**Six-rotor survey drone with payload: product brief**

**Who needs it, and why**
- Survey and crop-mapping crews fly a downward camera and often a second instrument. They need both on one aircraft.

**Goals**
- Payload: 1.5 kg under the aircraft, on four M3 screws in an 80 × 60 mm pattern, with 200 mm of free height below on the ground.
- Carry the crews' survey camera as well: 58 × 84 × 38 mm, 170 g, 28 mm lens, four M3 holes on 44 × 70 mm.
- In flight, nothing of the aircraft in view up to 60° from straight down, to left or right.
- Rotor vibration must not blur pictures.
- Hover for 15 minutes without payload, and 8 minutes with it.
- Change the battery without tools.
- Control and telemetry over 1 km.

**Limits**
- 800 mm between opposite rotors.
- Stands on a 550 × 550 mm take-off pad.
- 3.3 kg ready to fly, without payload.
- 22.2 V supply; 450 W in a hover.

**Loads**
- Each rotor: 20 N at full thrust.
- Payload: 3 g downward.
- Landing: 80 N sideways at one side's ground contact.

**Environment**
- Dry weather, dusty fields, full sun, 0 to 40 °C.

**Volume and making**
- 200 a year.
- We have a general workshop for metal, plastics and electronics assembly. Outside suppliers cover casting, forging, moulding, sheet work, extrusion, machining, printing, springs, rubber, circuit boards and coatings.

---

## What the numbers ask for

I size for 4.0 kg empty, which is already over the target, and 5.5 kg loaded.

- Hover thrust: 5.5 × 9.81 / 6 = 9 N a rotor loaded, 6.5 N empty. Six rotors at full thrust would give 6 × 20 = 120 N, 2.2 times the loaded weight; the throttle cap under "Power and leads" holds them to 86 N together, 1.6 times.
- Energy: 450 W for 15 minutes is 113 Wh. A 22.2 V, 6 Ah pack holds 133 Wh and weighs 770 g.
- Landing: 80 N sideways, with half the loaded weight, 27 N, on the same leg.

## Seeing past the landing gear

The payload's free height, with some slack, puts the box floor 242 mm above the ground. That sets the layout.

| Choice | Options | Result |
|---|---|---|
| Legs | Fixed, on a 457 mm track | Skids stand 43° from straight down: in view |
| | Fixed, wide enough for 60° | About 800 mm track: off the pad |
| | **Retracting through 70°** | Raised skids, pads included, stay about 60 mm above the box floor, even with the play in the link |
| Holding a leg down | Servo and crank alone | The landing load reaches the servo's output |
| | **Link hooked on a fixed pin** | The frame takes it |
| Battery | On the hub, under the dome | Takes the compass's place; dome off at each change |
| | **In the box, over the camera** | Slides in from the rear |
| Propeller | 15 inch | 13 mm between neighbouring tips |
| | **14 inch** | About 38 mm |

The arms rise 8° towards their tips. This lifts the rotors 41 mm and leaves about 80 mm between a raised leg and the pod above it. The inward lean costs 1% of the thrust.

## Arms and hub

Each arm is a 16 × 0.6 mm tube. At the clamp's edge, 20 N × 275 mm / 108 mm³ gives 51 MPa, and the tip bends about 2.3 mm. Across the peg holes inside the clamp it is about 80 MPa, before stress concentration. Trebled at a hole's edge, that is 240 MPa; 7075-T6 yields near 500, so the arm holds 20 N. Fatigue there has to be tested. Carbon tube would be lighter, but aluminium accepts drilled peg holes and clamping without splitting.

Two 2 mm plates, 24 mm apart, hold the arms. A sloping tube needs 16.2 + 40 × tan 8° = 21.8 mm between them. Phenolic laminate insulates the power board and lets radio through; carbon laminate would be stiffer.

## Rotors

A 40 × 10 mm stator at 400 rpm/V drives each propeller directly, so there is no gearbox to keep clean.

| Per rotor | Needed | Available |
|---|---|---|
| Hover, empty | 0.13 N m | 0.28 N m rated |
| Hover, loaded | 0.13 × 9 / 6.5 = 0.18 N m | 0.28 N m rated |
| Full thrust | 0.39 N m | 0.39 N m peak, for seconds |

Two 4 × 9 × 4 mm bearings, 17 mm between centres, carry the shaft. A clip under the lower one holds the rotor against thrust.

## The leg and its lock

The leg is 320 mm long and stands 26° from vertical. The link pulls 18.4 mm from the pivot, so a landing puts (80 × 300 + 27 × 140) / 18.4, or about 1.5 kN, into it.

- **Lock.** The link's fork hooks over a 7.85 mm pin between the cheek plates. The crank pin floats 0.65 mm each way in a slot, so the servo carries none of this.
- **Link.** 3 mm 7075: about 270 MPa in the hook as a straight beam, but 420 at its curved inner edge, against a yield near 500.
- **Lock pin.** About 270 MPa in bending, with supports taken at mid-cheek. Its 4.95 mm spigots see about 245 MPa at a sharp corner, which needs a radius and a sum with the notch.
- **Horn pin.** A 6 mm shoulder screw with an M5 thread. The link acts 2 mm from its foot: 3 N m / 6.3 mm³ = 480 MPa, under half the yield of its grade 12.9. The tightening torque must keep preload within the rest.
- **Strut.** 22 × 0.6 mm: (80 × 264 + 27 × 123) N mm / 210 mm³ = 116 MPa at the socket's mouth, and at most 150 across the bolt holes. Trebled at a hole's edge, that is 450 MPa, against a yield near 500.
- **Lifting.** Even with all of a leg's 130 g at the skid, lifting takes 0.41 N m. The servo's rated 0.7 N m on a 12 mm crank gives about 1.2 N m at mid-stroke, and a tension spring helps.

## Keeping vibration from the pictures

Isolating the camera alone leaves a light mass on soft mounts. I hang the whole lower frame, with legs, battery and box, from eight silicone dampers of 5 N/mm. With payload, about 3.4 kg hangs there and sags 3.4 × 9.81 / 40 = 0.8 mm. Empty, the two halves of the aircraft have a reduced mass near 1 kg, which gives about 32 Hz against the rotors' 67 Hz in a hover.

The flight controller and a steel weight, 33 g together, ride on four gel mounts of 0.4 N/mm: 35 Hz.

## Pieces, materials and processes

| Pieces | Material | Process, and what it asks |
|---|---|---|
| Hub plates, shelf, gear decks | Phenolic laminate | Routed; rounded inside corners |
| Arm clamps (2,400 a year), pod halves, T-joint halves | PA6-GF30 | Injection moulded; draft, thin walls with ribs |
| Arms, struts, skids, rails | 7075-T6 tube | Sawn; arms, struts and skids cross-drilled |
| Motor bases and bells | 7075-T6 | Turned, then milled |
| Flux rings; shafts | S235; stainless 420 | Turned; shafts hardened and ground |
| Cheeks, cross frames, collars; links | 6061-T6; 7075-T6 | Laser-cut, then milled |
| Propeller caps | 6061-T6 | Laser-cut |
| Leg sockets, cranks; lock pins | 6061-T6; 7075-T6 | Turned or milled |
| Leg axles; bushes; strut plugs | Stainless 303; acetal; ABS | Turned; axles ground |
| Lid, battery tray | 5052-H32 | Laser-cut and bent |
| Payload box | ASA | Injection moulded; hatch open to the mouth, so it needs no slide |
| Dome; its fin | ASA, for sunlight | Vacuum-formed; printed |

Bought: stators, magnets, balanced carbon propellers, bearings, servos, dampers, battery, camera, radios and screws.

## Power and leads

An AWG8 pair runs from the battery to the power board in the hub. It is tied on both sides of the dampers, with a loop between. Each arm has a 15 A slow fuse and an AWG16 pair through its tube, gripped by a rubber bush at each mouth. The speed controller sits under its motor, and its heat-sink fins stand in the rotor's wake. The battery's plug is the main switch. The whip antenna stands outside the dome.

All six rotors at full thrust would draw about 97 A through the pack's 70 A fuse, and a fuse that melts in flight drops the aircraft. So the flight controller must cap the throttle that the six share at the setting that draws 60 A, their draw at rated torque. That setting rises as the pack's voltage falls, so it is read on the thrust stand at several voltages, from a full pack to an empty one. The flight controller follows it by the voltage that it measures, and no aircraft flies without this cap, which isn't set up yet. It leaves 20 × 0.28 / 0.39 = 14.4 N a rotor. To steady the aircraft, single rotors may still reach 20 N while others slow down: three at 20 N and three at 9 N draw about 63 A.

## Putting it together, and taking it apart

1. Build the legs and retracts. Join them to decks and cross frames, and lock the gear rails with set screws.
2. Screw the lower hub plate, with its power board, to the dampers.
3. Lay in each finished arm, close its clamp with two screws and plug it in. Then add the upper plate.
4. Fit the avionics and dome, then lid, tray and box.
5. Slide in the battery, strap it, and fit the propellers last.

A propeller comes off with two screws and the box with four. A gear rail draws out once its set screws are loose.

## Check against the brief

| Target | Verdict |
|---|---|
| 800 mm between rotors | Met: 800 mm at the motor mounts; the inward lean brings the propellers to 788 mm |
| 550 mm pad | Met: 481 × 472 mm over the foam pads |
| 200 mm under the payload mount | Met: about 240 mm |
| Side view to 60° | Met with legs raised: the skids stay about 60 mm above the lens |
| 3.3 kg empty | **Missed**: about 4.0 kg estimated. Retracts and a damped lower frame are the price of the view and the pictures. Will you accept 4.0 kg, or which of the two would you give up to save weight? |
| 450 W; 15 minutes | To be tested: 20 A × 22.2 V = 444 W. Using 85% of the pack gives 15.3 minutes, so there is hardly any margin |
| 8 minutes loaded | To be tested: at an estimated 32 A, 85% of the pack gives 9.6 minutes |
| 20 N a rotor | To be tested on a thrust stand, one rotor at a time: the throttle cap holds all six together to 14 N each |
| Payload at 3 g | To be tested: 11 N an insert |
| 80 N sideways landing | Not shown. At mid-skid, the main leg pieces hold by calculation, save the lock pin's corners. On one pad, the load also twists T-joint and strut by 80 × 0.22 = 18 N m. Both must be worked out, then tested |
| Vibration; 1 km radio | To be tested |
| Camera, payload pattern | Met: the camera fits, on 44 × 70 mm holes; M3 inserts on 80 × 60 mm |
| Battery without tools | Met: one strap and one plug |
| Dust, sun, heat | To be tested: bearing shields are the motors' only seals |
| 200 a year | Processes suit it; tooling not costed |

Weak spots. The T-joint must be put right before any aircraft is released to a crew: the model still has the weaker one. Of the others, I accept only the last two:

- The throttle cap that spares the fuse costs climb: the six rotors together lift 1.6 times the loaded weight, not 2.2. Is that enough for your crews?
- Strength in a pitched landing is **missed**. The T-joint takes about 55 N on one end of a skid. That is the loaded weight, with nothing left for impact. A break could tip the aircraft over with its propellers running. The hardest touchdown to allow for, in sinking speed and pitch, has to be settled, and its force on the skid's end worked out. The whole joint must then be made strong enough for that force, and for the 18 N m twist of a sideways landing on one pad, and drop-tested; this adds some weight.
- The battery plug hangs behind and below the box, where a sensor tilted far back can see it.
- The arms don't fold.

design.py (build123d, millimetres) builds the pieces and their assembly, and ends with product, the parts list, where each made piece names the folder of its shop programs. Its other words: bodies: what moves as one, the first standing still; joins: how the copies of a body hold; joints: a tree, each at 0 in the pose drawn; stops: copies that meet at the end of a range; loops: pins that close a linkage; springs: their two ends; order: each copy with the way it comes from, and how far; show: about six seconds of the product at work; yearly: how many are made in a year; spec: the ratings, loads, sizes and flows of such a product; drives: what moves each axis; tools: tool points with their payload; balances: it walks, flies, swims or balances; harnesses: wires and cables with their ends, holds and runs, cut to length. Part 1 of 3:

FILE: design.py
"""Survey hexacopter: 800 mm frame, six direct-drive outrunners, damped undercarriage with servo retracts, battery and camera box."""
import functools
import math

from build123d import *


def sin(degrees):
    return math.sin(math.radians(degrees))


def cos(degrees):
    return math.cos(math.radians(degrees))


def tan(degrees):
    return math.tan(math.radians(degrees))


def polar(radius, bearing, centre=(0, 0)):
    return (centre[0] + radius * cos(bearing), centre[1] + radius * sin(bearing))


def corners(x, y):
    return [(x, y), (-x, y), (-x, -y), (x, -y)]


UP, DOWN = (Align.CENTER, Align.CENTER, Align.MIN), (Align.CENTER, Align.CENTER, Align.MAX)
M3_CLEAR, M4_CLEAR, PRESS_NUT_HOLE = 3.3, 4.3, 4.2
DRAFT, LEAD_IN = 1, 0.3
BOND, TUBE_PLAY = 0.05, 0.15  # play in a bonded seat: round a machined face, and round a drawn tube
PINCH, SHELL_GAP = 0.05, 0.4  # a pair of shells is that much smaller than its tube, and stays that far apart for its screws to draw
PEG_HOLE, PEG_HIGH = 4, 1.2  # a peg in a cross hole clocks each clamped tube
BOARD_T = 1.6

LEG, SPLAY, LEG_TRAVEL = 320, 26, 70
STRUT_D, STRUT_WALL, STRUT_TOP, STRUT_FOOT = 22, 0.6, 10, 8
PLUG_D, PLUG_L, PLUG_FLANGE, PLUG_HOLLOW = STRUT_D - 2 * STRUT_WALL - TUBE_PLAY, 22, 1, (17.5, 13.5)  # keeps the bolt from crushing the strut
SKID_D, SKID_WALL, SKID_L = 12, 0.6, 460
PAD_D, PAD_L, PAD_DEPTH = 24, 26, 20
TEE_WALL, TEE_SLEEVE_WALL, TEE_HIGH, TEE_HALF, TEE_PEG, TEE_SCREW, TEE_BOSS_H = 1.6, 2.6, 32, 24, 21, (17.5, 12.5), 3.5
SOCKET_D, SKIRT_D, SOCKET_MOUTH, SOCKET_FLAT, SOCKET_BOLT, SOCKET_SLIT, SLIT_DEPTH = 26, 25, 40, 12, 28, 2.5, 22
SOCKET_CONE, TONGUE_FLAT, SOCKET_FLAT_END = [(SOCKET_D / 2, 6), (7.5, 10), (4.5, 26)], 2.5, -8  # the tongue is flat on the link's side only
COLLAR_AT, COLLAR_D, COLLAR_T, COLLAR_HOLE, COLLAR_EAR, COLLAR_W, COLLAR_SLIT = 160, 25, 8, 16.5, 19.5, 9, 2
SPRING_D, SPRING_WIRE, SPRING_FREE, SPRING_COILS, POST_D, POST_L, SPRING_OUT = 6, 0.9, 120, 120, 4, 10, 6.2

# Heights
PIVOT_X, PIVOT_Z = 88, PAD_D / 2 + LEG * cos(SPLAY)
FRAME_TOP, PLATE_T, DAMPER_H, HUB_GAP = 62, 2, 20, 24
DECK_Z = PIVOT_Z + FRAME_TOP
LOWER_Z = DECK_Z + PLATE_T + DAMPER_H
FLOOR_Z = LOWER_Z + PLATE_T
UPPER_Z = FLOOR_Z + HUB_GAP
ROOF_Z = UPPER_Z + PLATE_T

# Retract, measured outboard and up from the leg's pivot. With the leg down, the link's flared fork hooks over the lock pin, which takes the landing loads
# and stops the crank past centre. The crank pin then floats in a slot along the link, so that none of these loads reaches the servo
FRAME_T, CHEEK_GAP = 6, 30
CHEEK_OUT = CHEEK_GAP / 2 + FRAME_T
CHEEK_Y = (CHEEK_GAP + FRAME_T) / 2
AXLE_D, BUSH_D, BUSH_L, BUSH_FLANGE = 7, 9, 7, 11
HORN, LINK, LINK_T, LINK_W, LINK_PLAY, END_PLAY, PAST_CENTRE = 21, 38, 3, 10, 0.5, 0.1, 5
PIN_D, PIN_SCREW, PIN_L = 5, 4, LINK_T + 2 * LINK_PLAY
HORN_PIN_D, HORN_SCREW, HORN_THREAD = 6, 5, 8  # the horn pin carries the landing loads
EYE_D = HORN_PIN_D + 0.03  # the eye is reamed over by what anodising adds
CRANK_SLOT = (6.3, 5.2)
FORK_AT, FORK_W, FORK_BEARING = (LINK + 8.6, -3.5), 8, -97.5
LOCK_D, LOCK_SEAT, LOCK_SPIGOT = FORK_W - 0.15, 5, 5.5
CRANK = HORN * sin(LEG_TRAVEL / 2)
LINK_BEARING = 59
CRANK_BEARING = LINK_BEARING - PAST_CENTRE
HORN_AT = polar(HORN, 90 + SPLAY)
CRANK_PIN_AT = polar(LINK, LINK_BEARING, HORN_AT)
SERVO_AT = polar(-CRANK, CRANK_BEARING, CRANK_PIN_AT)
LOCK_AT = polar(FORK_AT[1], LINK_BEARING + 90, polar(FORK_AT[0], LINK_BEARING, HORN_AT))
SERVO_L, SERVO_W, SERVO_OFFSET, SERVO_NOSE, SERVO_BODY = 40, 20, 10, 7.5, 29.5  # standard servo case
SERVO_HOLES = [(SERVO_OFFSET + x, y) for x, y in corners(24, 5)]  # standard servo lugs, 48 x 10
SPLINE_D, SPLINE_ROOT, SPLINE_TEETH, SPLINE_L, SPLINE_PLAY = 5.9, 5.4, 25, 4, 0.04  # 25T servo spline
CRANK_T, CRANK_BOSS, CRANK_EYE = 3.6, 6.5, 4
CRANK_Z = -TONGUE_FLAT - 2 * LINK_PLAY - LINK_T - CRANK_BOSS
ANCHOR_AT, RAIL_AT = (28, 12), (40, 26)

# Undercarriage
CROSS_Y, WEB_T = 75, 1
GEAR_RAIL_D, GEAR_RAIL_WALL, LOAD_RAIL_D, LOAD_RAIL_WALL, RAIL_L = 12, 1, 10, 0.6, 166
RAIL_SEAT, CHEEK_BOSS, CROSS_BOSS = GEAR_RAIL_D + TUBE_PLAY, 10, 11
SET_BEARING, SET_L = -45, 4  # a set screw in each seat locks the gear rail, which draws out for repair
CROSS_WINDOW, CROSS_WINDOW_D = (111, 43), 20
LOAD_RAIL_AT, RING_SEAT = (30, 53), 13  # 10 mm payload rails on 60 mm centres
INNER_DAMPER_X, OUTER_DAMPER_X = 90, 156
CHEEK_SCREW_X, CROSS_SCREW_X = (96, 138), (78, 124)
DAMPERS = [(x, side * y) for x, y in ((INNER_DAMPER_X, CROSS_Y), (OUTER_DAMPER_X, CHEEK_Y)) for side in (1, -1)]
DECK_SCREWS = [(x, side * y) for xs, y in ((CHEEK_SCREW_X, CHEEK_Y), (CROSS_SCREW_X, CROSS_Y)) for x in xs for side in (1, -1)]
WING_TIP, DECK_EDGE = (168, 27), 71

# Hub
ARM_BEARINGS = range(0, 360, 60)
HUB_R, HUB_FLAT, HUB_HOLE = 130, 22, 42
RIM_SLOT_R, RIM_SLOT = 107, (72, 16)  # lightening slots between the arms
CLAMP_R, CLAMP_L, CLAMP_W, CLAMP_WALL, CLAMP_GAP = 108, 40, 32, 1.5, 0.5
CLAMP_HOLES = corners(14, 11.5)
FOOT_PEGS, FOOT_PEG_D, FOOT_PEG_HIGH = [(side * CLAMP_HOLES[0][0], 0) for side in (1, -1)], 3.15, 1
# Two screws close each clamp on the lower plate, with their heads free in the upper one; the other two tie the plates
SADDLE_SCREWS, CLAMP_SCREWS, CLAMP_PEGS = ([polar(y, bearing + 90, polar(CLAMP_R + x, bearing)) for bearing in ARM_BEARINGS for x, y in places]
                                           for places in (CLAMP_HOLES[0::2], CLAMP_HOLES[1::2], FOOT_PEGS))
SPACER_R, SPACER_D = 92, 5
SPACERS = [polar(SPACER_R, bearing + 30) for bearing in ARM_BEARINGS]
DOME_BEARINGS, BARE_BEARINGS = (30, 150, 210, 330), (90, 270)
PDB_APOTHEM, PDB_CORNER, PDB_POST, SIGNAL_ASIDE, LINK_Y = 56, 59, 4, 11.2, -43
BOARD_HOLES = corners(22.5, 22.5)  # 45 mm board pattern
# The flight controller and its steel weight, 33 g, ride on four gel mounts of 0.4 N/mm: 35 Hz, against the rotors' 67 to 117
FC_SIZE, FC_POST, FC_WEIGHT_T = 54, 12, 0.6
FC_Z = FC_POST + FC_WEIGHT_T + PDB_POST
SHELF_POSTS, SHELF_H = corners(33, 33), 46  # the compass stands as far from the battery current as the dome allows
LEAD_BEARINGS, LEAD_R, LEAD_HOLE_D = (30, 210, 330), 78, 12  # leads of both servos and the camera
LEAD_HOLES = [polar(LEAD_R, bearing) for bearing in LEAD_BEARINGS]
MAIN_R, MAIN_BEARING, MAIN_HOLE_D = 48, 90, 21  # battery lead
MAIN_AT = polar(MAIN_R, MAIN_BEARING)
MAIN_PADS = [polar(4.5, MAIN_BEARING + side, MAIN_AT) for side in (90, -90)]
TIE_MOUNT_AT, TIE_MOUNT, TIE_MOUNT_FLOOR = polar(74, MAIN_BEARING), (14, 16, 10), 2  # relieves the lead's solder joints
WHIP_AT, WHIP_L, SMA_HOLE = (-98, -32), 178, 6.5  # SMA bulkhead hole
SWITCH_AT, PANEL_HOLE = (-80, -62), 8.2

# Sockets, pin 1 first. On the flight controller: the bearing of its edge, and its place along that edge
LINK_PINS = ["+5V", "+5V", "CURRENT", "VOLTAGE", "M1", "M2", "M3", "M4", "M5", "M6", "CAMERA_TX", "CAMERA_RX", "GEAR", "GND", "GND"]
CAMERA_PINS = ["+12V", "GND", "CAMERA_TX", "CAMERA_RX"]  # trigger and position go out, the moment of exposure comes back
FC_SOCKETS = {"J1": (270, 0, LINK_PINS), "J2": (90, 0, ["+5V_GNSS", "GNSS_TX", "GNSS_RX", "SCL", "SDA", "GND"]), "J3": (180, 0, ["+5V_RADIO", "RADIO_TX", "RADIO_RX", "GND"]),
              "J4": (0, 2, ["+5V_RC", "SBUS", "GND"]), "J5": (180, 12, ["SAFETY", "GND"]), "J6": (0, -11, ["+5V_LAMPS", "STROBE", "+5V_LAMPS", "STATUS"])}

# Arms and motor pods
TILT, ARM_D, ARM_WALL, ARM_L, ARM_INSET, ARM_REACH = 8, 16, 0.6, 300, 18, 295
POD_R, POD_TOP, POD_BOTTOM, POD_ROOM, POD_WALL, POD_DRAFT, POD_NECK = 28.5, 10.5, 10, 8.5, 1.5, 4, 32
POD_PEG, POD_RIBS = -19, [(-14.2, 6.5), (-23.5, 13)]  # ribs: place and half length
POD_SCREWS = corners(19, 13.5)
PHASE_R, PHASE_SLOT = 17.5, (14.5, 6)
ESC_TOP, ESC_R, ESC_BACK, ESC_NOTCH, ESC_HOLES = -1.5, 25, -11, 5.5, [(2, 20), (2, -20)]
FEED_PADS, PHASE_PADS, PHASE_HOLE = [(-6.5, 3), (-6.5, -3)], [(PHASE_R, y) for y in (4.8, 0, -4.8)], 2
FET_X, FET_PITCH, GAP_PAD = 10.2, 4.1, (7, 24, 1.8)
SINK_X, SINK, SINK_BASE, SINK_FIN, SINK_FINS = 8, (12, 25, 6), 1, 0.7, 5  # its fins stand through the cover, in the rotor's wake
ARM_BUSH_BORE, ARM_BUSH_L, ARM_BUSH_LIP = 5.5, 2.4, 0.6

# Motor: 40 x 10 stator, 24 slots, 22 magnets, 400 rpm/V
FOOT_D, FOOT_FLAT, FOOT_T, FOOT_RIM, FOOT_NOTCH, SEAT_D, BOSS_D, BOSS_TOP, BOSS_BORE = 44, 30, 4, 1.5, 24, 14.4, 13, 21, 7.8
FOOT_HOLES = [polar(12.5, 45), polar(9.5, 135), polar(12.5, 225), polar(9.5, 315)]  # 19 and 25 mm motor pattern
STATOR_D, STATOR_Z, STATOR_H, SLOTS, END_TURN = 40, 9, 10, 24, 2.5
AIR_GAP, MAGNET_T, POLES = 0.3, 1.4, 22
RING_BORE = STATOR_D + 2 * (AIR_GAP + MAGNET_T)
BELL_D, RING_Z, RING_TOP, SPIGOT_Z, BELL_BORE, BELL_CEILING, BELL_TOP = 45, 5, 22, 19.5, 41.4, 26, 27.5
BELL_CHAMFER, NOSE_D, INNER_HUB_D, SEAT_HUB_D, PROP_Z, GRUB_Z, BELL_VENTS = 2, 5.4, 8, 18, 32, 29.7, 6
SHAFT_D, SHAFT_PRESS, SHAFT_Z, SHAFT_L = 4, 0.02, -2, 40
SHAFT_FIT = SHAFT_D - 0.01  # it slides into the bearings by hand
BEARING_D, BEARING_W, BEARING_PRESS = 9, 4, 0.01  # bearing 684
CLIP_GROOVE, CLIP_T, GROOVE_W = 3.2, 0.6, 0.7  # DIN 6799 groove

# Propeller, 14 x 5.5 inch. Rows: radius, leading edge, trailing edge, thickness, share of the full pitch angle
PROP_PITCH, PROP_HUB_D, PROP_HUB_T, BLADE_EDGE, CAMBER = 140, 21, 5, 0.25, 0.03
AEROFOIL = [(0, 0), (0.2, 0.42), (0.45, 0.82), (0.7, 1), (0.88, 0.8), (0.97, 0.35), (1, 0)]  # share of the chord from the trailing edge, and of the thickness
PROP_BORE = SHAFT_D + 0.1
BLADE = [(8.2, 6, -6, 4.2, 0), (14, 7.2, -7.2, 4, 0.1), (24, 10, -10.5, 3.5, 0.42), (38, 14, -16, 3, 0.8), (56, 16, -19, 2.6, 1), (80, 15, -18, 2.2, 1),
         (110, 12.5, -15, 1.8, 1), (140, 9.5, -11.5, 1.5, 1), (164, 6, -8.5, 1.3, 1), (178, 2, -6, 1.2, 1)]
PROP_HOLES = [(0, 6), (0, -6)]  # 12 mm propeller pattern
CAP_D, CAP_T = 20, 1.5
PROP_ANGLES = (48, -4, -30, -8, 40, 5)

# Dome and its fitting
DOME_R, DOME_H, DOME_ROUND, DOME_DRAFT, DOME_T, DOME_RIM, DOME_TAB = 84, 77, 64, 3, 1, 87, 5.5
STROBE_AT, AERIAL_AT, AERIAL_D, FIN_BASE_H = (-5, -2), (6.5, 9), 5, 6
FIN = [(5, 13, 9, 5), (16, 13.5, 7.5, 5), (30, 14.5, 5.5, 4), (37, 15.5, 3, 2.5)]  # height, centre, half length, half width
LAMP_BEARING, LAMP_SLOPE = 262, 28

# Box, which holds the battery over a downward camera. The battery slides in from the rear and one strap keeps it
BOX_W, BOX_L, BOX_H, BOX_WALL, BOX_CORNER, BOX_DROP = 102, 160, 100, 1.4, 5, 11
BOX_TOP = PIVOT_Z + LOAD_RAIL_AT[1] - BOX_DROP
BOX_Z = BOX_TOP - BOX_H
LID_T, SHEET_BEND, LID_FLANGE, FLANGE_L, LID_EAR, BOX_SCREW_DOWN = 1, 1, 7, 146, 14, 30  # the screws lie under the gear rails, for a straight driver
BOX_SCREW_Y = (-56, 44)  # uneven, so that the box fits one way only
LID_HALF = BOX_W / 2 - BOX_WALL
HANGER_T, HANGER_R, HANGER_SCREW, HANGER_TOE, HANGER_SLIT, GROMMET_LIP = 7, 7.5, 9, 13, 2, 1.5
HANGER_Y = CROSS_Y - (FRAME_T + HANGER_T) / 2 - GROMMET_LIP  # against the rubber rings, so that the rails can't slide out
HANGER_SCREWS = corners(LOAD_RAIL_AT[0] + HANGER_SCREW, HANGER_Y)
BATTERY, BATTERY_Y, GRIP, GRIP_GAP, GRIP_Y, STRAP_W, STRAP_T, STRAP_UP = (60, 146, 45), 4, (52, 12, 3), 2.2, 25, 20, 1.2, 26
BATTERY_Z = BOX_TOP - LID_T - GRIP_GAP - BATTERY[2]
TRAY_T, TRAY_L, TRAY_SIDE, TRAY_LEG, TRAY_TOE, TOE_WASHER_T = 1, 152, 8, 18, 44, 0.8
TRAY_HALF, TRAY_H = BATTERY[0] / 2 + 0.5, BATTERY[2] + GRIP_GAP
HATCH_W, HATCH_H = 86, 58  # a finger's room on each side of the battery
LID_LEAD_AT = (38.5, -GRIP_Y)
CAMERA_AT, CAMERA, CAMERA_HOLES, LENS_D = (0, -32), (58, 84, 38), corners(22, 35), 28
PAYLOAD_AT, INSERT_HOLE, INSERT_L = (0, 20), 4, 6
PAYLOAD_HOLES = [(x, PAYLOAD_AT[1] + y) for x, y in corners(40, 30)]  # M3 on 80 x 60 under the floor, behind the lens, for a gimbal or a second sensor


# ---------------------------------------------------------------- sketches and features that several pieces share

def belt(*wheels):
    """The face inside a belt laid anticlockwise round wheels (x, y, radius); it passes inside those of negative radius."""
    turns = [math.degrees(math.atan2(b[1] - a[1], b[0] - a[0]) - math.acos((a[2] - b[2]) / math.dist(a[:2], b[:2]))) for a, b in zip(wheels, wheels[1:] + wheels[:1])]
    with BuildSketch() as sketch:
        with BuildLine():
            for k, (a, b) in enumerate(zip(wheels, wheels[1:] + wheels[:1])):
                wrap = (turns[k] - turns[k - 1]) % 360 - 360 * (a[2] < 0)
                ThreePointArc(*(polar(a[2], turns[k - 1] + wrap * share, a) for share in (0, 0.5, 1)))
                Line(polar(a[2], turns[k], a), polar(b[2], turns[k], b))
        make_face()
    return sketch.sketch


def rounded(points, radius):
    with BuildSketch() as sketch:
        Polygon(*points, align=None)
        fillet(sketch.vertices(), radius)
    return sketch.sketch


def both_sides(points):
    """An outline from its half at +y."""
    return [*points, *((x, -y) for x, y in reversed(points))]


def turned(*profile):
    """A solid of revolution about Z from (radius, z) corners."""
    with BuildPart() as part:
        with BuildSketch(Plane.XZ):
            Polygon(*profile, align=None)
        revolve(axis=Axis.Z)
    return part.part


def drafted(sketch, start, end, draft=DRAFT):
    """The sketch at height start, narrowing toward height end."""
    with BuildPart() as part:
        with BuildSketch(Plane.XY.offset(start)):
            add(sketch)
        extrude(amount=abs(end - start), taper=draft)
        if end < start:
            mirror(about=Plane.XY.offset(start), mode=Mode.REPLACE)
    return part.part


def boss(diameter, start, end, draft=DRAFT):
    return turned((0, start), (diameter / 2, start), (diameter / 2 - abs(end - start) * tan(draft), end), (0, end))


def peg(root):
    """Stands on z = 0, the tube's surface, and is rooted that far under it."""
    return turned((0, -root), (PEG_HOLE / 2 - 0.05 + root * tan(12), -root), (PEG_HOLE / 2 - 0.05 - PEG_HIGH * tan(12), PEG_HIGH), (0, PEG_HIGH))


def tube(diameter, wall, length, along_x=(), along_y=()):
    """A tube along Z with cross holes (z, diameter)."""
    with BuildPart() as part:
        with BuildSketch():
            Circle(diameter / 2)
            Circle(diameter / 2 - wall, mode=Mode.SUBTRACT)
        extrude(amount=length)
        for holes, rotation in ((along_x, (0, 90, 0)), (along_y, (90, 0, 0))):
            for z, size in holes:
                with Locations((0, 0, z)):
                    Cylinder(size / 2, 2 * diameter, rotation=rotation, mode=Mode.SUBTRACT)
    return part.part


def plate(sketch, thickness, holes):
    """A flat piece on z = 0 with holes {diameter: places}."""
    with BuildPart() as part:
        extrude(sketch, thickness, dir=(0, 0, 1))
        for diameter, places in holes.items():
            with Locations(*places):
                Cylinder(diameter / 2, thickness, align=UP, mode=Mode.SUBTRACT)
    return part.part


# ---------------------------------------------------------------- hub

UPPER_HOLES = {M3_CLEAR: CLAMP_SCREWS + CLAMP_PEGS + SPACERS + SHELF_POSTS, PRESS_NUT_HOLE: BOARD_HOLES, 6.2: SADDLE_SCREWS, SMA_HOLE: [WHIP_AT], PANEL_HOLE: [SWITCH_AT]}
LOWER_HOLES = {M3_CLEAR: [*SPACERS, *CLAMP_PEGS, *DAMPERS, *((-x, y) for x, y in DAMPERS), TIE_MOUNT_AT], PRESS_NUT_HOLE: SADDLE_SCREWS + CLAMP_SCREWS + BOARD_HOLES}
DECK_HOLES = {M3_CLEAR: DAMPERS + DECK_SCREWS}
SHELF_HOLES = {M3_CLEAR: SHELF_POSTS}


def hub_corners(*bearings):
    return [polar(HUB_FLAT, bearing + side, polar(HUB_R, bearing)) for bearing in bearings for side in (-90, 90)]


def rim_slots(*bearings):
    with BuildSketch() as sketch, Locations(*(Rot(0, 0, bearing) * Pos(RIM_SLOT_R, 0) for bearing in bearings)):
        SlotOverall(*RIM_SLOT, rotation=90)
    return sketch.sketch


def upper_plate_sketch():
    with BuildSketch() as sketch:
        add(rounded(hub_corners(*ARM_BEARINGS), 10))
        with PolarLocations(0, 6):  # a finger reaches each arm's plugs here
            add(rounded(both_sides([(79, 15), (52, 9)]), 5), mode=Mode.SUBTRACT)
        with Locations((0, LINK_Y - 2)):
            RectangleRounded(30, 18, 5, mode=Mode.SUBTRACT)
        Circle(HUB_HOLE / 2, mode=Mode.SUBTRACT)
        add(rim_slots(30, 90, 150, 270, 330), mode=Mode.SUBTRACT)
    return sketch.sketch


def lower_plate_sketch():
    tip_x, tip_y = WING_TIP
    with BuildSketch() as sketch:
        add(rounded(both_sides([(tip_x, tip_y), *hub_corners(60, 120), (-tip_x, tip_y)]), 10))
        with PolarLocations(0, 6):  # lightening windows
            add(rounded(both_sides([(82, 27), (40, 7)]), 5), mode=Mode.SUBTRACT)
        for side in (1, -1):
            for end in (1, -1):
                add(rounded([(side * x, end * y) for x, y in ((96, 26), (146, 26), (96, 68))][::side * end], 5), mode=Mode.SUBTRACT)
        Circle(HUB_HOLE / 2, mode=Mode.SUBTRACT)
        add(rim_slots(*BARE_BEARINGS), mode=Mode.SUBTRACT)
        with Locations(*LEAD_HOLES):
            Circle(LEAD_HOLE_D / 2, mode=Mode.SUBTRACT)
        with Locations(MAIN_AT):
            Circle(MAIN_HOLE_D / 2, mode=Mode.SUBTRACT)
    return sketch.sketch


def shelf_sketch():
    waists = [polar(49, bearing) for bearing in (90, 180, 270, 0)]
    return belt(*(wheel for post, waist in zip(SHELF_POSTS, waists) for wheel in ((*post, 5), (*waist, -25))))


def make_upper_plate():
    return plate(upper_plate_sketch(), PLATE_T, UPPER_HOLES)


def make_lower_plate():
    return plate(lower_plate_sketch(), PLATE_T, LOWER_HOLES)


def make_shelf():
    return plate(shelf_sketch(), PLATE_T, SHELF_HOLES)


def standoff(length, *threads):
    """threads: (from, to) along it."""
    with BuildPart() as part:
        Cylinder(SPACER_D / 2, length, align=UP)
        chamfer(part.edges().filter_by(GeomType.CIRCLE), LEAD_IN)
        Cylinder(1.25, length, align=UP, mode=Mode.SUBTRACT)
        for start, end in threads:
            with Locations((0, 0, start)):
                Cylinder(1.5, end - start, align=UP, mode=Mode.SUBTRACT)
    return part.part


POST_THREAD = 9


def make_spacer():
    return standoff(HUB_GAP, (0, HUB_GAP))


def make_shelf_post():
    return standoff(SHELF_H, (0, POST_THREAD), (SHELF_H - POST_THREAD, SHELF_H))


CLAMP_AXIS = Pos(0, 0, HUB_GAP / 2) * Rot(0, -TILT, 0)


def make_arm_clamp():
    """A wedge-shaped saddle, pegged into its plate; turned end over end it is also the upper half."""
    with BuildPart() as part:
        with Locations(CLAMP_AXIS):
            Cylinder(ARM_D / 2 + CLAMP_WALL, 2 * CLAMP_L, rotation=(0, 90, 0))
            Box(2 * CLAMP_L, 2 * CLAMP_W, CLAMP_GAP + 2 * CLAMP_WALL)
        with Locations(*CLAMP_HOLES):
            add(boss(6.6, 16, 0))
        rib_x, rib_half = CLAMP_HOLES[0]
        with Locations((rib_x, 0), (-rib_x, 0)):
            add(drafted(rounded(corners(1.1, rib_half), 0.5), 16, 0))
        add(drafted(rounded(corners(CLAMP_L / 2, CLAMP_W / 2), 4), 16, 0), mode=Mode.INTERSECT)
        with Locations(*FOOT_PEGS):
            add(turned((0, 8), (FOOT_PEG_D / 2 + 8 * tan(DRAFT), 8), (FOOT_PEG_D / 2, 0), (FOOT_PEG_D / 2 - LEAD_IN, -FOOT_PEG_HIGH), (0, -FOOT_PEG_HIGH)))
        split(bisect_by=Plane(CLAMP_AXIS).offset(-CLAMP_GAP / 2), keep=Keep.BOTTOM)
        with Locations(CLAMP_AXIS):
            Cylinder((ARM_D - PINCH) / 2, 2 * CLAMP_L, rotation=(0, 90, 0), mode=Mode.SUBTRACT)
        with Locations(CLAMP_AXIS * Pos(0, 0, -ARM_D / 2)):
            add(peg(0.5))
        with Locations(*CLAMP_HOLES):
            add(boss(3.5, 0, HUB_GAP, 0.6), mode=Mode.SUBTRACT)
    return part.part


def dome_form(inset):
    """The dome's outside, or with the wall as inset its inside."""
    with BuildPart() as part:
        with BuildSketch(Plane.XZ) as profile:
            Polygon((0, 0), (DOME_R - inset, 0), (DOME_R - inset - (DOME_H - inset) * tan(DOME_DRAFT), DOME_H - inset), (0, DOME_H - inset), align=None)
            fillet(profile.vertices().group_by(Axis.Y)[-1].sort_by(Axis.X)[-1], DOME_ROUND - inset)
        revolve(axis=Axis.Z)
    return part.part


def dome_rim_sketch():
    with BuildSketch() as sketch:
        Circle(DOME_RIM)
        with Locations(*(Rot(0, 0, bearing) for bearing in DOME_BEARINGS)):
            add(belt((SPACER_R, 0, DOME_TAB), (76, 22, 1), (76, -22, 1)))
        fillet([v for v in sketch.vertices() if abs(math.hypot(v.X, v.Y) - DOME_RIM) < 0.01 and abs(v.Y) > 1], 10)
    return sketch.sketch


CROWN_R = DOME_R - (DOME_H - DOME_ROUND) * tan(DOME_DRAFT) - DOME_ROUND / cos(DOME_DRAFT)
LAMP_SEAT = Rot(0, 0, LAMP_BEARING) * Pos(CROWN_R, 0, DOME_H - DOME_ROUND) * Rot(0, LAMP_SLOPE, 0) * Pos(0, 0, DOME_ROUND)
DOME_HOLES = [(Pos(*STROBE_AT, DOME_H), PANEL_HOLE), (Pos(*AERIAL_AT, DOME_H), AERIAL_D + 0.3), (LAMP_SEAT, PANEL_HOLE),
              *((Pos(*polar(SPACER_R, bearing), DOME_T), 3.6) for bearing in DOME_BEARINGS)]


def make_dome():
    with BuildPart() as part:
        add(dome_form(0))
        extrude(dome_rim_sketch(), DOME_T)
        add(dome_form(DOME_T), mode=Mode.SUBTRACT)
        for place, diameter in DOME_HOLES:
            with Locations(place):
                Cylinder(diameter / 2, 6, mode=Mode.SUBTRACT)
    return part.part


def make_dome_fin():
    """Seats the strobe and the control aerial, and guards both in a roll-over."""
    with BuildPart() as part:
        with Locations((3, 0)):
            add(turned((0, 0), (21, 0), (21, 1.2), (16.5, FIN_BASE_H), (0, FIN_BASE_H)))
        for z, x, half_length, half_width in [(1, *FIN[0][1:]), *FIN]:
            with BuildSketch(Plane.XY.offset(z)), Locations((x, 0)):
                Ellipse(half_length, half_width)
        loft()
        for place, diameter in ((STROBE_AT, PANEL_HOLE + 0.2), (AERIAL_AT, AERIAL_D + 0.3)):
            with Locations(place):
                Cylinder(diameter / 2, FIN_BASE_H, align=UP, mode=Mode.SUBTRACT)
    return part.part


def power_board_sketch():
    with BuildSketch() as sketch:
        RegularPolygon(PDB_APOTHEM, 6, major_radius=False, rotation=30)
        RegularPolygon(PDB_CORNER, 6, major_radius=False, mode=Mode.INTERSECT)
    return sketch.sketch


def flight_board_sketch():
    return rounded(corners(FC_SIZE / 2, FC_SIZE / 2), 4)


def speed_board_sketch():
    with BuildSketch() as sketch:
        Circle(ESC_R)
        with Locations((ESC_BACK, 0)):
            Rectangle(2 * ESC_R, 2 * ESC_R, align=(Align.MAX, Align.CENTER), mode=Mode.SUBTRACT)
        with Locations(*POD_SCREWS):
            Circle(ESC_NOTCH, mode=Mode.SUBTRACT)
    return sketch.sketch


def make_power_board():
    return plate(power_board_sketch(), BOARD_T, {3.2: BOARD_HOLES, 4.4: MAIN_PADS})


def make_flight_board():
    return plate(flight_board_sketch(), BOARD_T, {3.2: BOARD_HOLES})


WEIGHT_HOLES = {3.4: BOARD_HOLES}


def make_controller_weight():
    return plate(flight_board_sketch(), FC_WEIGHT_T, WEIGHT_HOLES)


def make_speed_board():
    return plate(speed_board_sketch(), BOARD_T, {2.4: ESC_HOLES, 2.15: FEED_PADS, PHASE_HOLE: PHASE_PADS})


# ---------------------------------------------------------------- arms, pods, motors

ARM_HOLES = [(ARM_INSET, PEG_HOLE), (ARM_INSET + ARM_REACH + POD_PEG, PEG_HOLE)]


def make_arm_tube():
    return tube(ARM_D, ARM_WALL, ARM_L, along_x=ARM_HOLES)


def pod_form(inset, height):
    with BuildPart() as part:
        add(boss(2 * (POD_R - inset), 0, height, POD_DRAFT))
        fillet(part.edges().sort_by(Axis.Z)[-1], 3 - inset)
    return part.part


@functools.cache
def pod_room():
    """The hollow of a pod half with the tube's bore, before bosses and ribs."""
    with BuildPart() as part:
        add(pod_form(POD_WALL, POD_ROOM))
        Cylinder((ARM_D - PINCH) / 2, 2 * POD_R, rotation=(0, -90, 0), align=UP)
    return part.part


def pod_half(height, boss_d):
    """A half shell on its parting face, with the neck, saddle ribs and peg for the arm."""
    with BuildPart() as skin:
        add(pod_form(0, height))
        add(turned((0, 0), (ARM_D / 2 + POD_WALL, 0), (ARM_D / 2 + POD_WALL, POD_NECK - 0.6), (ARM_D / 2 - 1, POD_NECK), (0, POD_NECK)), rotation=(0, -90, 0))
        split(bisect_by=Plane.XY)
    with BuildPart() as fittings:
        for x, y in POD_SCREWS:
            add(drafted(belt((x, y, boss_d / 2), (1.3 * x, 1.3 * y, boss_d / 2)), height, 0))
        for x, half_length in POD_RIBS:
            with Locations((x, 0)):
                add(drafted(rounded(corners(0.8, half_length), 0.5), height, 0))
        Cylinder((ARM_D - PINCH) / 2, 2 * POD_R, rotation=(0, -90, 0), align=UP, mode=Mode.SUBTRACT)
        with Locations(Pos(POD_PEG, 0, ARM_D / 2) * Rot(180, 0, 0)):
            add(peg(1))
        add(pod_form(POD_WALL / 2, POD_ROOM + POD_WALL / 2), mode=Mode.INTERSECT)
    with BuildPart() as part:
        add(skin.part)
        add(pod_room(), mode=Mode.SUBTRACT)
        add(fittings.part)
    return part.part


def make_motor_mount():
    with BuildPart() as part:
        add(pod_half(POD_TOP, 6.4))
        with Locations(*POD_SCREWS):
            Cylinder(2.3 / 2, POD_ROOM, align=UP, mode=Mode.SUBTRACT)
        with Locations(*ESC_HOLES):
            add(boss(5, POD_ROOM, ESC_TOP))
            add(boss(1.8, ESC_TOP, POD_ROOM - 1, 0.6), mode=Mode.SUBTRACT)
        with BuildSketch(Plane.XY.offset(POD_ROOM)):
            Circle(5)
            with Locations(*FOOT_HOLES):
                Circle(M3_CLEAR / 2)
            with Locations((PHASE_R, 0)):
                SlotOverall(*PHASE_SLOT, rotation=90)
        extrude(amount=POD_TOP, mode=Mode.SUBTRACT)
    return part.part


def screw_well():
    return boss(6.4, POD_BOTTOM + 1, 2.5)


def pod_relief():
    """The cover's rim is set back round the arm."""
    with BuildPart() as part, Locations((ESC_BACK, 0, SHELL_GAP)):
        Box(POD_R, 3 * POD_R, 1, align=(Align.MAX, Align.CENTER, Align.MAX))
    return part.part


def make_pod_cover():
    with BuildPart() as part:
        add(pod_half(POD_BOTTOM, 9))
        add(pod_relief(), mode=Mode.SUBTRACT)
        with Locations(*POD_SCREWS):
            add(screw_well(), mode=Mode.SUBTRACT)
            Cylinder(3.2 / 2, POD_BOTTOM, align=UP, mode=Mode.SUBTRACT)
        with BuildSketch(Plane.XY.offset(POD_ROOM)):  # the heat sink's window, and vents
            with Locations((SINK_X, 0)):
                RectangleRounded(SINK[0] + 2, SINK[1] + 6, 2)
            with Locations((-5.5, 0)), GridLocations(4.5, 0, 2, 1):
                SlotOverall(28, 2.5, rotation=90)
        extrude(amount=POD_BOTTOM, mode=Mode.SUBTRACT)
    return part.part


BASE_OUTSIDE = [(BOSS_D / 2 - LEAD_IN, BOSS_TOP), (BOSS_D / 2, BOSS_TOP - LEAD_IN), (BOSS_D / 2, STATOR_Z), (SEAT_D / 2, STATOR_Z), (SEAT_D / 2, FOOT_T),
                (FOOT_FLAT / 2, FOOT_T), (FOOT_D / 2, FOOT_RIM), (FOOT_D / 2, 0)]
HOUSING_R = (BEARING_D - BEARING_PRESS) / 2
BEARING_SEAT = [(HOUSING_R + LEAD_IN, 0), (HOUSING_R, LEAD_IN), (HOUSING_R, BEARING_W), (BOSS_BORE / 2, BEARING_W)]


def make_motor_base():
    with BuildPart() as part:
        add(turned(*BASE_OUTSIDE, *BEARING_SEAT, *((r, BOSS_TOP - z) for r, z in reversed(BEARING_SEAT))))
        with BuildSketch():
            with PolarLocations(FOOT_D / 2, 4):  # cooling air and the leads pass here
                Circle(FOOT_NOTCH / 2)
            with Locations(*FOOT_HOLES):
                Circle(1.5)
        extrude(amount=FOOT_T, mode=Mode.SUBTRACT)
    return part.part


def bell_vent_sketch():
    return belt((12, 1.8, 2), (12, -1.8, 2), (16.5, -4.6, 2), (16.5, 4.6, 2))


BELL_OUTSIDE = [(SEAT_HUB_D / 2 - LEAD_IN, PROP_Z), (SEAT_HUB_D / 2, PROP_Z - LEAD_IN), (SEAT_HUB_D / 2, BELL_TOP), (BELL_D / 2 - BELL_CHAMFER, BELL_TOP),
                (BELL_D / 2, BELL_TOP - BELL_CHAMFER), (BELL_D / 2, RING_TOP)]
SPIGOT_D = RING_BORE - BOND


def make_motor_bell():
    bore = (SHAFT_FIT - SHAFT_PRESS) / 2
    with BuildPart() as part:
        add(turned((bore, PROP_Z), *BELL_OUTSIDE, (SPIGOT_D / 2, RING_TOP), (SPIGOT_D / 2, SPIGOT_Z), (BELL_BORE / 2, SPIGOT_Z), (BELL_BORE / 2, BELL_CEILING),
                   (INNER_HUB_D / 2, BELL_CEILING), (INNER_HUB_D / 2, BOSS_TOP + 0.5), (NOSE_D / 2, BOSS_TOP + 0.5), (NOSE_D / 2, BOSS_TOP), (bore, BOSS_TOP)))
        with BuildSketch(Plane.XY.offset(BELL_CEILING)):
            with PolarLocations(0, BELL_VENTS):
                add(bell_vent_sketch())
            with Locations(*PROP_HOLES):
                Circle(1.5)
        extrude(amount=PROP_Z, mode=Mode.SUBTRACT)
        with Locations((0, 0, GRUB_Z)):
            Cylinder(2.5 / 2, SEAT_HUB_D, rotation=(0, 90, 0), align=UP, mode=Mode.SUBTRACT)
    return part.part


def make_flux_ring():
    return tube(BELL_D, (BELL_D - RING_BORE) / 2, RING_TOP - RING_Z)


def make_motor_shaft():
    with BuildPart() as part:
        with Locations((0, 0, SHAFT_Z)):
            Cylinder(SHAFT_FIT / 2, SHAFT_L, align=UP)
        chamfer(part.edges().filter_by(GeomType.CIRCLE), LEAD_IN)
        add(turned((CLIP_GROOVE / 2, -GROOVE_W), (SHAFT_D, -GROOVE_W), (SHAFT_D, 0), (CLIP_GROOVE / 2, 0)), mode=Mode.SUBTRACT)
    return part.part


def blade_line(row, side):
    """Points (y, z) from the trailing edge to the nose, on the back (side 1) or the face (-1)."""
    radius, leading, trailing, thickness, share = row
    slope = math.tan(share * math.atan(PROP_PITCH / (2 * math.pi * radius)))
    points = []
    for along, full in AEROFOIL:
        y = trailing + along * (leading - trailing)
        arch = share * CAMBER * (leading - trailing) * 4 * along * (1 - along)
        points.append((y, PROP_HUB_T / 2 + y * slope + arch + side * (BLADE_EDGE + full * (thickness - BLADE_EDGE)) / 2))
    return points


@functools.cache
def make_propeller_ccw():
    with BuildPart() as blade:
        for row in BLADE:
            back, face = blade_line(row, 1), blade_line(row, -1)
            with BuildSketch(Plane.YZ.offset(row[0])):
                with BuildLine():
                    Spline(*face)
                    Line(face[-1], back[-1])
                    Spline(*reversed(back))
                    Line(back[0], face[0])
                make_face()
        loft()
    with BuildPart() as part:
        Cylinder(PROP_HUB_D / 2, PROP_HUB_T, align=UP, rotation=(0, 0, 90))
        with PolarLocations(0, 2):
            add(blade.part)
        Cylinder(PROP_BORE / 2, PROP_HUB_T, align=UP, mode=Mode.SUBTRACT)
        with Locations(*PROP_HOLES):
            Cylinder(M3_CLEAR / 2, PROP_HUB_T, align=UP, mode=Mode.SUBTRACT)
    return part.part


def make_propeller_cw():
    with BuildPart() as part:
        add(make_propeller_ccw())
        mirror(about=Plane.XZ, mode=Mode.REPLACE)
    return part.part


CAP_HOLES = {4.4: [(0, 0)], 3.4: PROP_HOLES}


def cap_sketch():
    with BuildSketch() as sketch:
        Circle(CAP_D / 2)
    return sketch.sketch


def make_propeller_cap():
    return plate(cap_sketch(), CAP_T, CAP_HOLES)


# ---------------------------------------------------------------- undercarriage

TOP_BAR = 6  # the bar that takes the deck screws and damper studs
CHEEK_BAR = FRAME_TOP - SERVO_AT[1] - SERVO_W / 2  # over the servo
CHEEK_TAPS = [x - PIVOT_X for x in (*CHEEK_SCREW_X, OUTER_DAMPER_X)]
CROSS_TAPS = sorted(side * x for x in (*CROSS_SCREW_X, INNER_DAMPER_X) for side in (1, -1))
CHEEK_HOLES = {3: [ANCHOR_AT, *((SERVO_AT[0] + x, SERVO_AT[1] + y) for x, y in SERVO_HOLES)], M4_CLEAR: [(0, 0)], LOCK_SEAT: [LOCK_AT], RAIL_SEAT: [RAIL_AT]}
CROSS_HOLES = {RING_SEAT: [(side * LOAD_RAIL_AT[0], LOAD_RAIL_AT[1]) for side in (1, -1)], RAIL_SEAT: [(side * (PIVOT_X + RAIL_AT[0]), RAIL_AT[1]) for side in (1, -1)]}


def set_screw_seat(x, side=1):
    """On the axis of a gear rail, in the middle of a cheek or cross frame; Z runs out along the screw."""
    return Pos(side * x, RAIL_AT[1], FRAME_T / 2) * Rot(0, 0, 90 + side * (SET_BEARING - 90)) * Rot(0, 90, 0)


CHEEK_SET, CROSS_SETS = set_screw_seat(RAIL_AT[0]), [set_screw_seat(PIVOT_X + RAIL_AT[0], side) for side in (1, -1)]


def deck_sketch():
    with BuildSketch() as sketch:
        add(rounded(both_sides([WING_TIP, (132, CROSS_Y + 8), (DECK_EDGE, CROSS_Y + 8)]), 6))
        for side in (1, -1):  # lightening windows; the brace between them leads a landing's side load to the cross frame
            for window in (((82, 26), (126, 26), (82, 63)), ((140, 26), (154, 26), (128, 66), (93, 66))):
                add(rounded([(x, side * y) for x, y in window][::side], 4), mode=Mode.SUBTRACT)
        with Locations((DECK_EDGE, 0)):  # the link's fork swings through here
            SlotOverall(150, 20, mode=Mode.SUBTRACT)
    return sketch.sketch


def make_deck():
    return plate(deck_sketch(), PLATE_T, DECK_HOLES)


def cheek_sketch():
    under = FRAME_TOP - TOP_BAR
    with BuildSketch() as sketch:
        add(belt((0, 0, 7.5), (*ANCHOR_AT, 5), (*RAIL_AT, CHEEK_BOSS), (63, under - 3.5, -3.5), (73, under + 3, 3), (-7, FRAME_TOP - 3, 3), (-10, 47, 5), (-10, 35, 5)))
        with Locations((SERVO_AT[0] + SERVO_OFFSET, SERVO_AT[1])):
            RectangleRounded(SERVO_L + 0.5, SERVO_W + 0.5, 2, mode=Mode.SUBTRACT)
        add(belt((-7, 26, 2), (-3, 8, 2), (14, 6.5, 2), (27.5, 22, 2), (27.5, 26, 2)), mode=Mode.SUBTRACT)
        add(belt((43.5, 39, 2), (49, 39, 2), (54, under - 2, 2), (43.5, under - 2, 2)), mode=Mode.SUBTRACT)
    return sketch.sketch


def make_cheek():
    with BuildPart() as part:
        add(plate(cheek_sketch(), FRAME_T, CHEEK_HOLES))
        with Locations(*((x, FRAME_TOP, FRAME_T / 2) for x in CHEEK_TAPS)):
            Cylinder(1.5, 2 * CHEEK_BAR, rotation=(90, 0, 0), mode=Mode.SUBTRACT)
        with Locations(CHEEK_SET):
            Cylinder(1.5, CHEEK_BOSS + 1, align=UP, mode=Mode.SUBTRACT)
    return part.part


def cross_frame_sketch():
    half = [(17, 45, -4), (*LOAD_RAIL_AT, 9), (43, 45, -4), (62, 39, -10), (PIVOT_X + RAIL_AT[0], RAIL_AT[1], CROSS_BOSS), (133, FRAME_TOP - 3, 3)]
    with BuildSketch() as sketch:
        add(belt(*half, *((-x, y, r) for x, y, r in reversed(half))))
        with Locations(*((side * CROSS_WINDOW[0], CROSS_WINDOW[1]) for side in (1, -1))):
            Circle(CROSS_WINDOW_D / 2, mode=Mode.SUBTRACT)
    return sketch.sketch


def cross_pocket_sketch():
    top = FRAME_TOP - TOP_BAR - 3.5
    with BuildSketch() as sketch:
        for side in (1, -1):
            add(belt(*[(side * x, y, r) for x, y, r in ((73, top, 3.5), (113, 30, 3.5), (PIVOT_X + RAIL_AT[0], RAIL_AT[1], -10), (130.5, 42, 3.5), (130, top, 3.5))][::side]))
        with Locations((0, 55.5)):
            SlotOverall(40, 8)
            with Locations((53, 0), (-53, 0)):
                SlotOverall(26, 8)
    return sketch.sketch


def make_cross_frame():
    with BuildPart() as part:
        add(plate(cross_frame_sketch(), FRAME_T, CROSS_HOLES))
        with BuildSketch(Plane.XY.offset(WEB_T)):
            add(cross_pocket_sketch())
        extrude(amount=FRAME_T, mode=Mode.SUBTRACT)
        with Locations(*((x, FRAME_TOP, FRAME_T / 2) for x in CROSS_TAPS)):
            Cylinder(1.5, 2 * TOP_BAR + 4, rotation=(90, 0, 0), mode=Mode.SUBTRACT)
        with Locations(*CROSS_SETS):
            Cylinder(1.5, CROSS_BOSS + 1, align=UP, mode=Mode.SUBTRACT)
    return part.part


def make_gear_rail():
    return tube(GEAR_RAIL_D, GEAR_RAIL_WALL, RAIL_L)


def make_load_rail():
    return tube(LOAD_RAIL_D, LOAD_RAIL_WALL, RAIL_L)


def make_rail_plug():
    # The ribs are 0.3 higher when free; they are drawn as they lie in the tube
    crest = GEAR_RAIL_D / 2 - GEAR_RAIL_WALL + 0.04
    ribs = [corner for z in (6, 4, 2) for corner in ((crest - 0.7, z + 1.2), (crest, z + 0.6), (crest, z), (crest - 0.7, z))]
    return turned((0, ribs[0][1]), *ribs, (crest - 0.7, 0), (GEAR_RAIL_D / 2, 0), (GEAR_RAIL_D / 2, -1.5), (GEAR_RAIL_D / 2 - 0.5, -2), (0, -2))


AXLE_RUN = AXLE_D - 0.12  # the bushes close by 0.06 when pressed in


def make_axle():
    with BuildPart() as part:
        Cylinder(AXLE_RUN / 2, CHEEK_GAP, align=UP)
        chamfer(part.edges().filter_by(GeomType.CIRCLE), LEAD_IN)
        Cylinder(2, CHEEK_GAP, align=UP, mode=Mode.SUBTRACT)
    return part.part


BUSH_R, BUSH_COLLAR = BUSH_D / 2 + 0.03, CHEEK_GAP / 2 - SOCKET_FLAT - END_PLAY
BUSH = [(BUSH_R - LEAD_IN, BUSH_L), (BUSH_R, BUSH_L - 0.8), (BUSH_R, 0), (BUSH_FLANGE / 2, 0), (BUSH_FLANGE / 2, -BUSH_COLLAR)]


def make_bush():
    return turned((AXLE_D / 2, BUSH_L), *BUSH, (AXLE_D / 2, -BUSH_COLLAR))


SOCKET_BORE = STRUT_D + 0.1
SOCKET_SKIRT = [(SKIRT_D / 2 - LEAD_IN, -SOCKET_MOUTH), (SKIRT_D / 2, LEAD_IN - SOCKET_MOUTH), (SKIRT_D / 2, -15), (SOCKET_D / 2, -11)]


def make_leg_socket():
    """Z runs up the leg from the pivot, Y along the pivot."""
    with BuildPart() as part:
        add(turned((0, -STRUT_TOP), (SOCKET_BORE / 2, -STRUT_TOP), (SOCKET_BORE / 2, 0.5 - SOCKET_MOUTH), (SOCKET_BORE / 2 + 0.5, -SOCKET_MOUTH),
                   *SOCKET_SKIRT, *SOCKET_CONE, (0, SOCKET_CONE[-1][1])))
        for side, flat, start in ((1, SOCKET_FLAT, SOCKET_FLAT_END), (-1, SOCKET_FLAT, SOCKET_FLAT_END), (1, TONGUE_FLAT, SOCKET_CONE[1][1])):
            with BuildSketch(Plane.YZ):
                Polygon(*((side * y, z) for y, z in ((flat, start), (SOCKET_D, start), (SOCKET_D, 30), (flat, 30))), align=None)
            extrude(amount=SOCKET_D, both=True, mode=Mode.SUBTRACT)
        with BuildSketch(Plane.XZ):
            Circle(BUSH_D / 2)
            with Locations((0, HORN)):
                Circle(HORN_SCREW / 2)
            with Locations((0, -SOCKET_MOUTH)):
                SlotOverall(2 * SLIT_DEPTH, SOCKET_SLIT, rotation=90)
        extrude(amount=SOCKET_D, both=True, mode=Mode.SUBTRACT)
        with Locations((0, 0, -SOCKET_BOLT)):
            Cylinder(M3_CLEAR / 2, 2 * SOCKET_D, rotation=(0, 90, 0), mode=Mode.SUBTRACT)
    return part.part


def spline_points(play):
    return [polar(((SPLINE_D, SPLINE_ROOT)[k % 2] + play) / 2, 180 * k / SPLINE_TEETH) for k in range(2 * SPLINE_TEETH)]


def crank_sketch():
    return belt((0, 0, 5.5), (CRANK, 0, CRANK_EYE + 0.5))


def make_crank():
    with BuildPart() as part:
        extrude(crank_sketch(), CRANK_T)
        with Locations((CRANK, 0)):
            Cylinder(CRANK_EYE, CRANK_BOSS, align=UP)
            Cylinder(PIN_SCREW / 2, CRANK_BOSS, align=UP, mode=Mode.SUBTRACT)
        with BuildSketch():
            Polygon(*spline_points(SPLINE_PLAY), align=None)
        extrude(amount=CRANK_T, mode=Mode.SUBTRACT)
    return part.part


LINK_EYES = [(0, 0), (LINK, 0)]


def link_sketch():
    with BuildSketch() as sketch:
        add(belt((0, 0, LINK_W / 2), (LINK, -1.4 - LINK_W, -LINK_W / 2), (LINK + 16.5, -5.5, 3), (LINK + 10, 3, 9)))
        with Locations(LINK_EYES[1]):
            SlotOverall(*CRANK_SLOT, mode=Mode.SUBTRACT)
    return sketch.sketch


def fork_sketch():
    """Parallel flanks for 1 mm, then a mouth that flares by 27 degrees a side."""
    half = FORK_W / 2
    wheels = [(0, 0, half), (1, -half - 2, -2), (8, -half, 3), (8, half, 3), (1, half + 2, -2)]
    return belt(*((*polar(aside, FORK_BEARING + 90, polar(out, FORK_BEARING, FORK_AT)), radius) for out, aside, radius in wheels))


def make_link():
    with BuildPart() as part:
        add(plate(link_sketch(), LINK_T, {EYE_D: LINK_EYES[:1]}))
        extrude(fork_sketch(), LINK_T, dir=(0, 0, 1), mode=Mode.SUBTRACT)
    return part.part


LOCK_HALF, LOCK_END, SPIGOT_R = CHEEK_GAP / 2 - END_PLAY, CHEEK_GAP / 2 + LOCK_SPIGOT, LOCK_SEAT / 2 - 0.025
LOCK_PROFILE = [(SPIGOT_R - LEAD_IN, LOCK_END), (SPIGOT_R, LOCK_END - LEAD_IN), (SPIGOT_R, LOCK_HALF), (LOCK_D / 2, LOCK_HALF)]


def make_lock_pin():
    return turned((0, LOCK_END), *both_sides(LOCK_PROFILE), (0, -LOCK_END))


STRUT_L = LEG - STRUT_TOP - PLUG_FLANGE - STRUT_FOOT
STRUT_HOLES = [(TEE_PEG - STRUT_FOOT, PEG_HOLE), (LEG - STRUT_FOOT - SOCKET_BOLT, M3_CLEAR)]
SKID_HOLES = [(SKID_L / 2, PEG_HOLE)]


def make_strut():
    return tube(STRUT_D, STRUT_WALL, STRUT_L, along_x=STRUT_HOLES)


PLUG = [(PLUG_D / 2 - 2 * LEAD_IN, PLUG_L), (PLUG_D / 2, PLUG_L - 2 * LEAD_IN), (PLUG_D / 2, PLUG_FLANGE), (STRUT_D / 2 - 0.1, PLUG_FLANGE), (STRUT_D / 2 - 0.1, 0)]
PLUG_BOLT = SOCKET_BOLT - STRUT_TOP


def make_strut_plug():
    """Z runs down the strut. Its flange stops on the tube's end, and it is bonded with a pin through the bolt holes."""
    with BuildPart() as part:
        add(turned((0, PLUG_L), *PLUG, (0, 0)))
        Cylinder(PLUG_HOLLOW[0] / 2, PLUG_HOLLOW[1], align=UP, mode=Mode.SUBTRACT)
        with Locations((0, 0, PLUG_BOLT)):
            Cylinder(M3_CLEAR / 2, STRUT_D, rotation=(0, 90, 0), mode=Mode.SUBTRACT)
    return part.part

def make_skid():
    return tube(SKID_D, SKID_WALL, SKID_L, along_x=SKID_HOLES)


def collar_sketch():
    with BuildSketch() as sketch:
        Circle(COLLAR_D / 2)
        Rectangle(2 * COLLAR_EAR, COLLAR_W)
        fillet([v for v in sketch.vertices() if abs(v.X) > COLLAR_D / 2], 0.5)
        fillet([v for v in sketch.vertices() if abs(v.X) < COLLAR_D / 2], 2.8)
    return sketch.sketch


def make_collar():
    with BuildPart() as part:
        add(plate(collar_sketch(), COLLAR_T, {STRUT_D: [(0, 0)]}))
        Box(COLLAR_EAR, COLLAR_SLIT, COLLAR_T, align=(Align.MAX, Align.CENTER, Align.MIN), mode=Mode.SUBTRACT)
        with Locations((COLLAR_HOLE, 0, COLLAR_T / 2), (-COLLAR_HOLE, 0, COLLAR_T / 2)):
            Cylinder(1.5, COLLAR_W, rotation=(90, 0, 0), mode=Mode.SUBTRACT)
        with Locations((-COLLAR_HOLE, 0, COLLAR_T / 2)):
            Cylinder(M3_CLEAR / 2, COLLAR_W, rotation=(90, 0, 0), align=UP, mode=Mode.SUBTRACT)
    return part.part


@functools.cache
def tee_room():
    """The seats of skid and strut, and the hollow between them."""
    seat = (STRUT_D - PINCH) / 2
    with BuildPart() as part:
        Cylinder((SKID_D - PINCH) / 2, 4 * TEE_HALF, rotation=(0, 90, 0))
        add(turned((0, 2.5), (5, 2.5), (seat - 1, STRUT_FOOT - 0.1), (seat, STRUT_FOOT), (seat, 2 * TEE_HIGH), (0, 2 * TEE_HIGH)), rotation=(-90, 0, 0))
    return part.part


def make_tee_half():
    """X runs along the skid, Y up the strut; two make a T-joint. The thick sleeve bears a landing on one end of the skid."""
    strut, skid = STRUT_D / 2 + TEE_WALL, SKID_D / 2 + TEE_SLEEVE_WALL
    screws = [(side * TEE_SCREW[0], TEE_SCREW[1]) for side in (1, -1)]
    with BuildPart() as part:
        add(turned((0, -TEE_HALF - 1), (skid, -TEE_HALF), (skid, TEE_HALF), (0, TEE_HALF + 1)), rotation=(0, 90, 0))
        add(turned((0, 0), (5.5, 0), (strut, STRUT_FOOT - 1), (strut, TEE_HIGH), (0, TEE_HIGH + 2)), rotation=(-90, 0, 0))
        add(drafted(rounded([(22.5, 0), (22.5, 16), (9, 28), (-9, 28), (-22.5, 16), (-22.5, 0)], 4), 0, TEE_WALL))
        with Locations(*screws):
            add(boss(7.4, 0, TEE_BOSS_H))
        split(bisect_by=Plane.XY.offset(SHELL_GAP / 2))
        add(tee_room(), mode=Mode.SUBTRACT)
        with Locations(Pos(0, 0, SKID_D / 2) * Rot(180, 0, 0), Pos(0, TEE_PEG, STRUT_D / 2) * Rot(180, 0, 0)):
            add(peg(0.5))
        with Locations(*screws):
            add(boss(6.8, strut, TEE_BOSS_H), mode=Mode.SUBTRACT)
            Cylinder(M3_CLEAR / 2, TEE_BOSS_H, align=UP, mode=Mode.SUBTRACT)
    return part.part


def make_skid_pad():
    """Its mouth is at z = 0; it is pushed over the skid and glued."""
    with BuildPart() as part:
        with BuildSketch(Plane.XZ):
            with BuildLine():
                ThreePointArc((SKID_D / 2 + 1.5, 0), (PAD_D / 2, PAD_L / 2), (SKID_D / 2 + 1.5, PAD_L))
                Polyline((SKID_D / 2 + 1.5, PAD_L), (0, PAD_L), (0, 0), (SKID_D / 2 + 1.5, 0))
            make_face()
        revolve(axis=Axis.Z)
        fillet(part.edges().filter_by(GeomType.CIRCLE).sort_by(Axis.Z)[-1], 5)
        Cylinder(SKID_D / 2, PAD_DEPTH, align=UP, mode=Mode.SUBTRACT)
    return part.part


def make_spring():
    # Close-wound, with a hook over each post; drawn as its envelope
    return tube(SPRING_D, SPRING_WIRE, SPRING_FITTED)


# ---------------------------------------------------------------- box

def hanger_sketch():
    return belt((0, 0, HANGER_R), (-2, 1 - BOX_DROP, 1), (HANGER_TOE - 1, 1 - BOX_DROP, 1), (HANGER_TOE - 1.5, HANGER_R - 1.5, 1.5))


def make_hanger():
    """One screw from below both holds lid and tray and pinches the rail."""
    with BuildPart() as part:
        add(plate(hanger_sketch(), HANGER_T, {LOAD_RAIL_D: [(0, 0)]}))
        Box(HANGER_TOE, HANGER_SLIT, HANGER_T, align=(Align.MIN, Align.CENTER, Align.MIN), mode=Mode.SUBTRACT)
        with Locations((HANGER_SCREW, 0, HANGER_T / 2)):
            Cylinder(1.5, 2 * BOX_DROP, rotation=(90, 0, 0), mode=Mode.SUBTRACT)
            Cylinder(M3_CLEAR / 2, BOX_DROP, rotation=(90, 0, 0), align=UP, mode=Mode.SUBTRACT)
    return part.part


LID_HOLES = {3.4: HANGER_SCREWS, LEAD_HOLE_D: [LID_LEAD_AT]}
LID_FLAT = LID_HALF - (SHEET_BEND + LID_T) * tan((90 + DRAFT) / 2)  # where the bends start
# On the box's inner wall, Z outward, from the middle of its mouth
BOX_SCREW_SEATS = [Pos(0, y) * Rot(0, 0, turn) * Pos(LID_HALF, 0) * Rot(0, 90 + DRAFT, 0) * Pos(BOX_SCREW_DOWN, 0) for turn in (0, 180) for y in BOX_SCREW_Y]


def lid_sketch():
    with BuildSketch() as sketch:
        RectangleRounded(2 * LID_FLAT - 2, BOX_L - 2 * BOX_WALL - 0.6, 3)
        Rectangle(2 * LID_FLAT, FLANGE_L)
        with GridLocations(0, 2 * GRIP_Y, 1, 3):
            RectangleRounded(BATTERY[0], 2 * GRIP_Y - GRIP[1], 8, mode=Mode.SUBTRACT)
    return sketch.sketch


def lid_flange_sketch():
    """X runs down the flange from the lid's top."""
    with BuildSketch() as sketch:
        Rectangle(2 * LID_FLANGE, FLANGE_L)
        with Locations(*((0, y) for y in BOX_SCREW_Y)):
            RectangleRounded(2 * BOX_SCREW_DOWN + LID_EAR, LID_EAR, 4)
            with Locations((BOX_SCREW_DOWN, 0)):
                Circle(PRESS_NUT_HOLE / 2, mode=Mode.SUBTRACT)
        split(bisect_by=Plane.YZ.offset(LID_HALF - LID_FLAT))
    return sketch.sketch
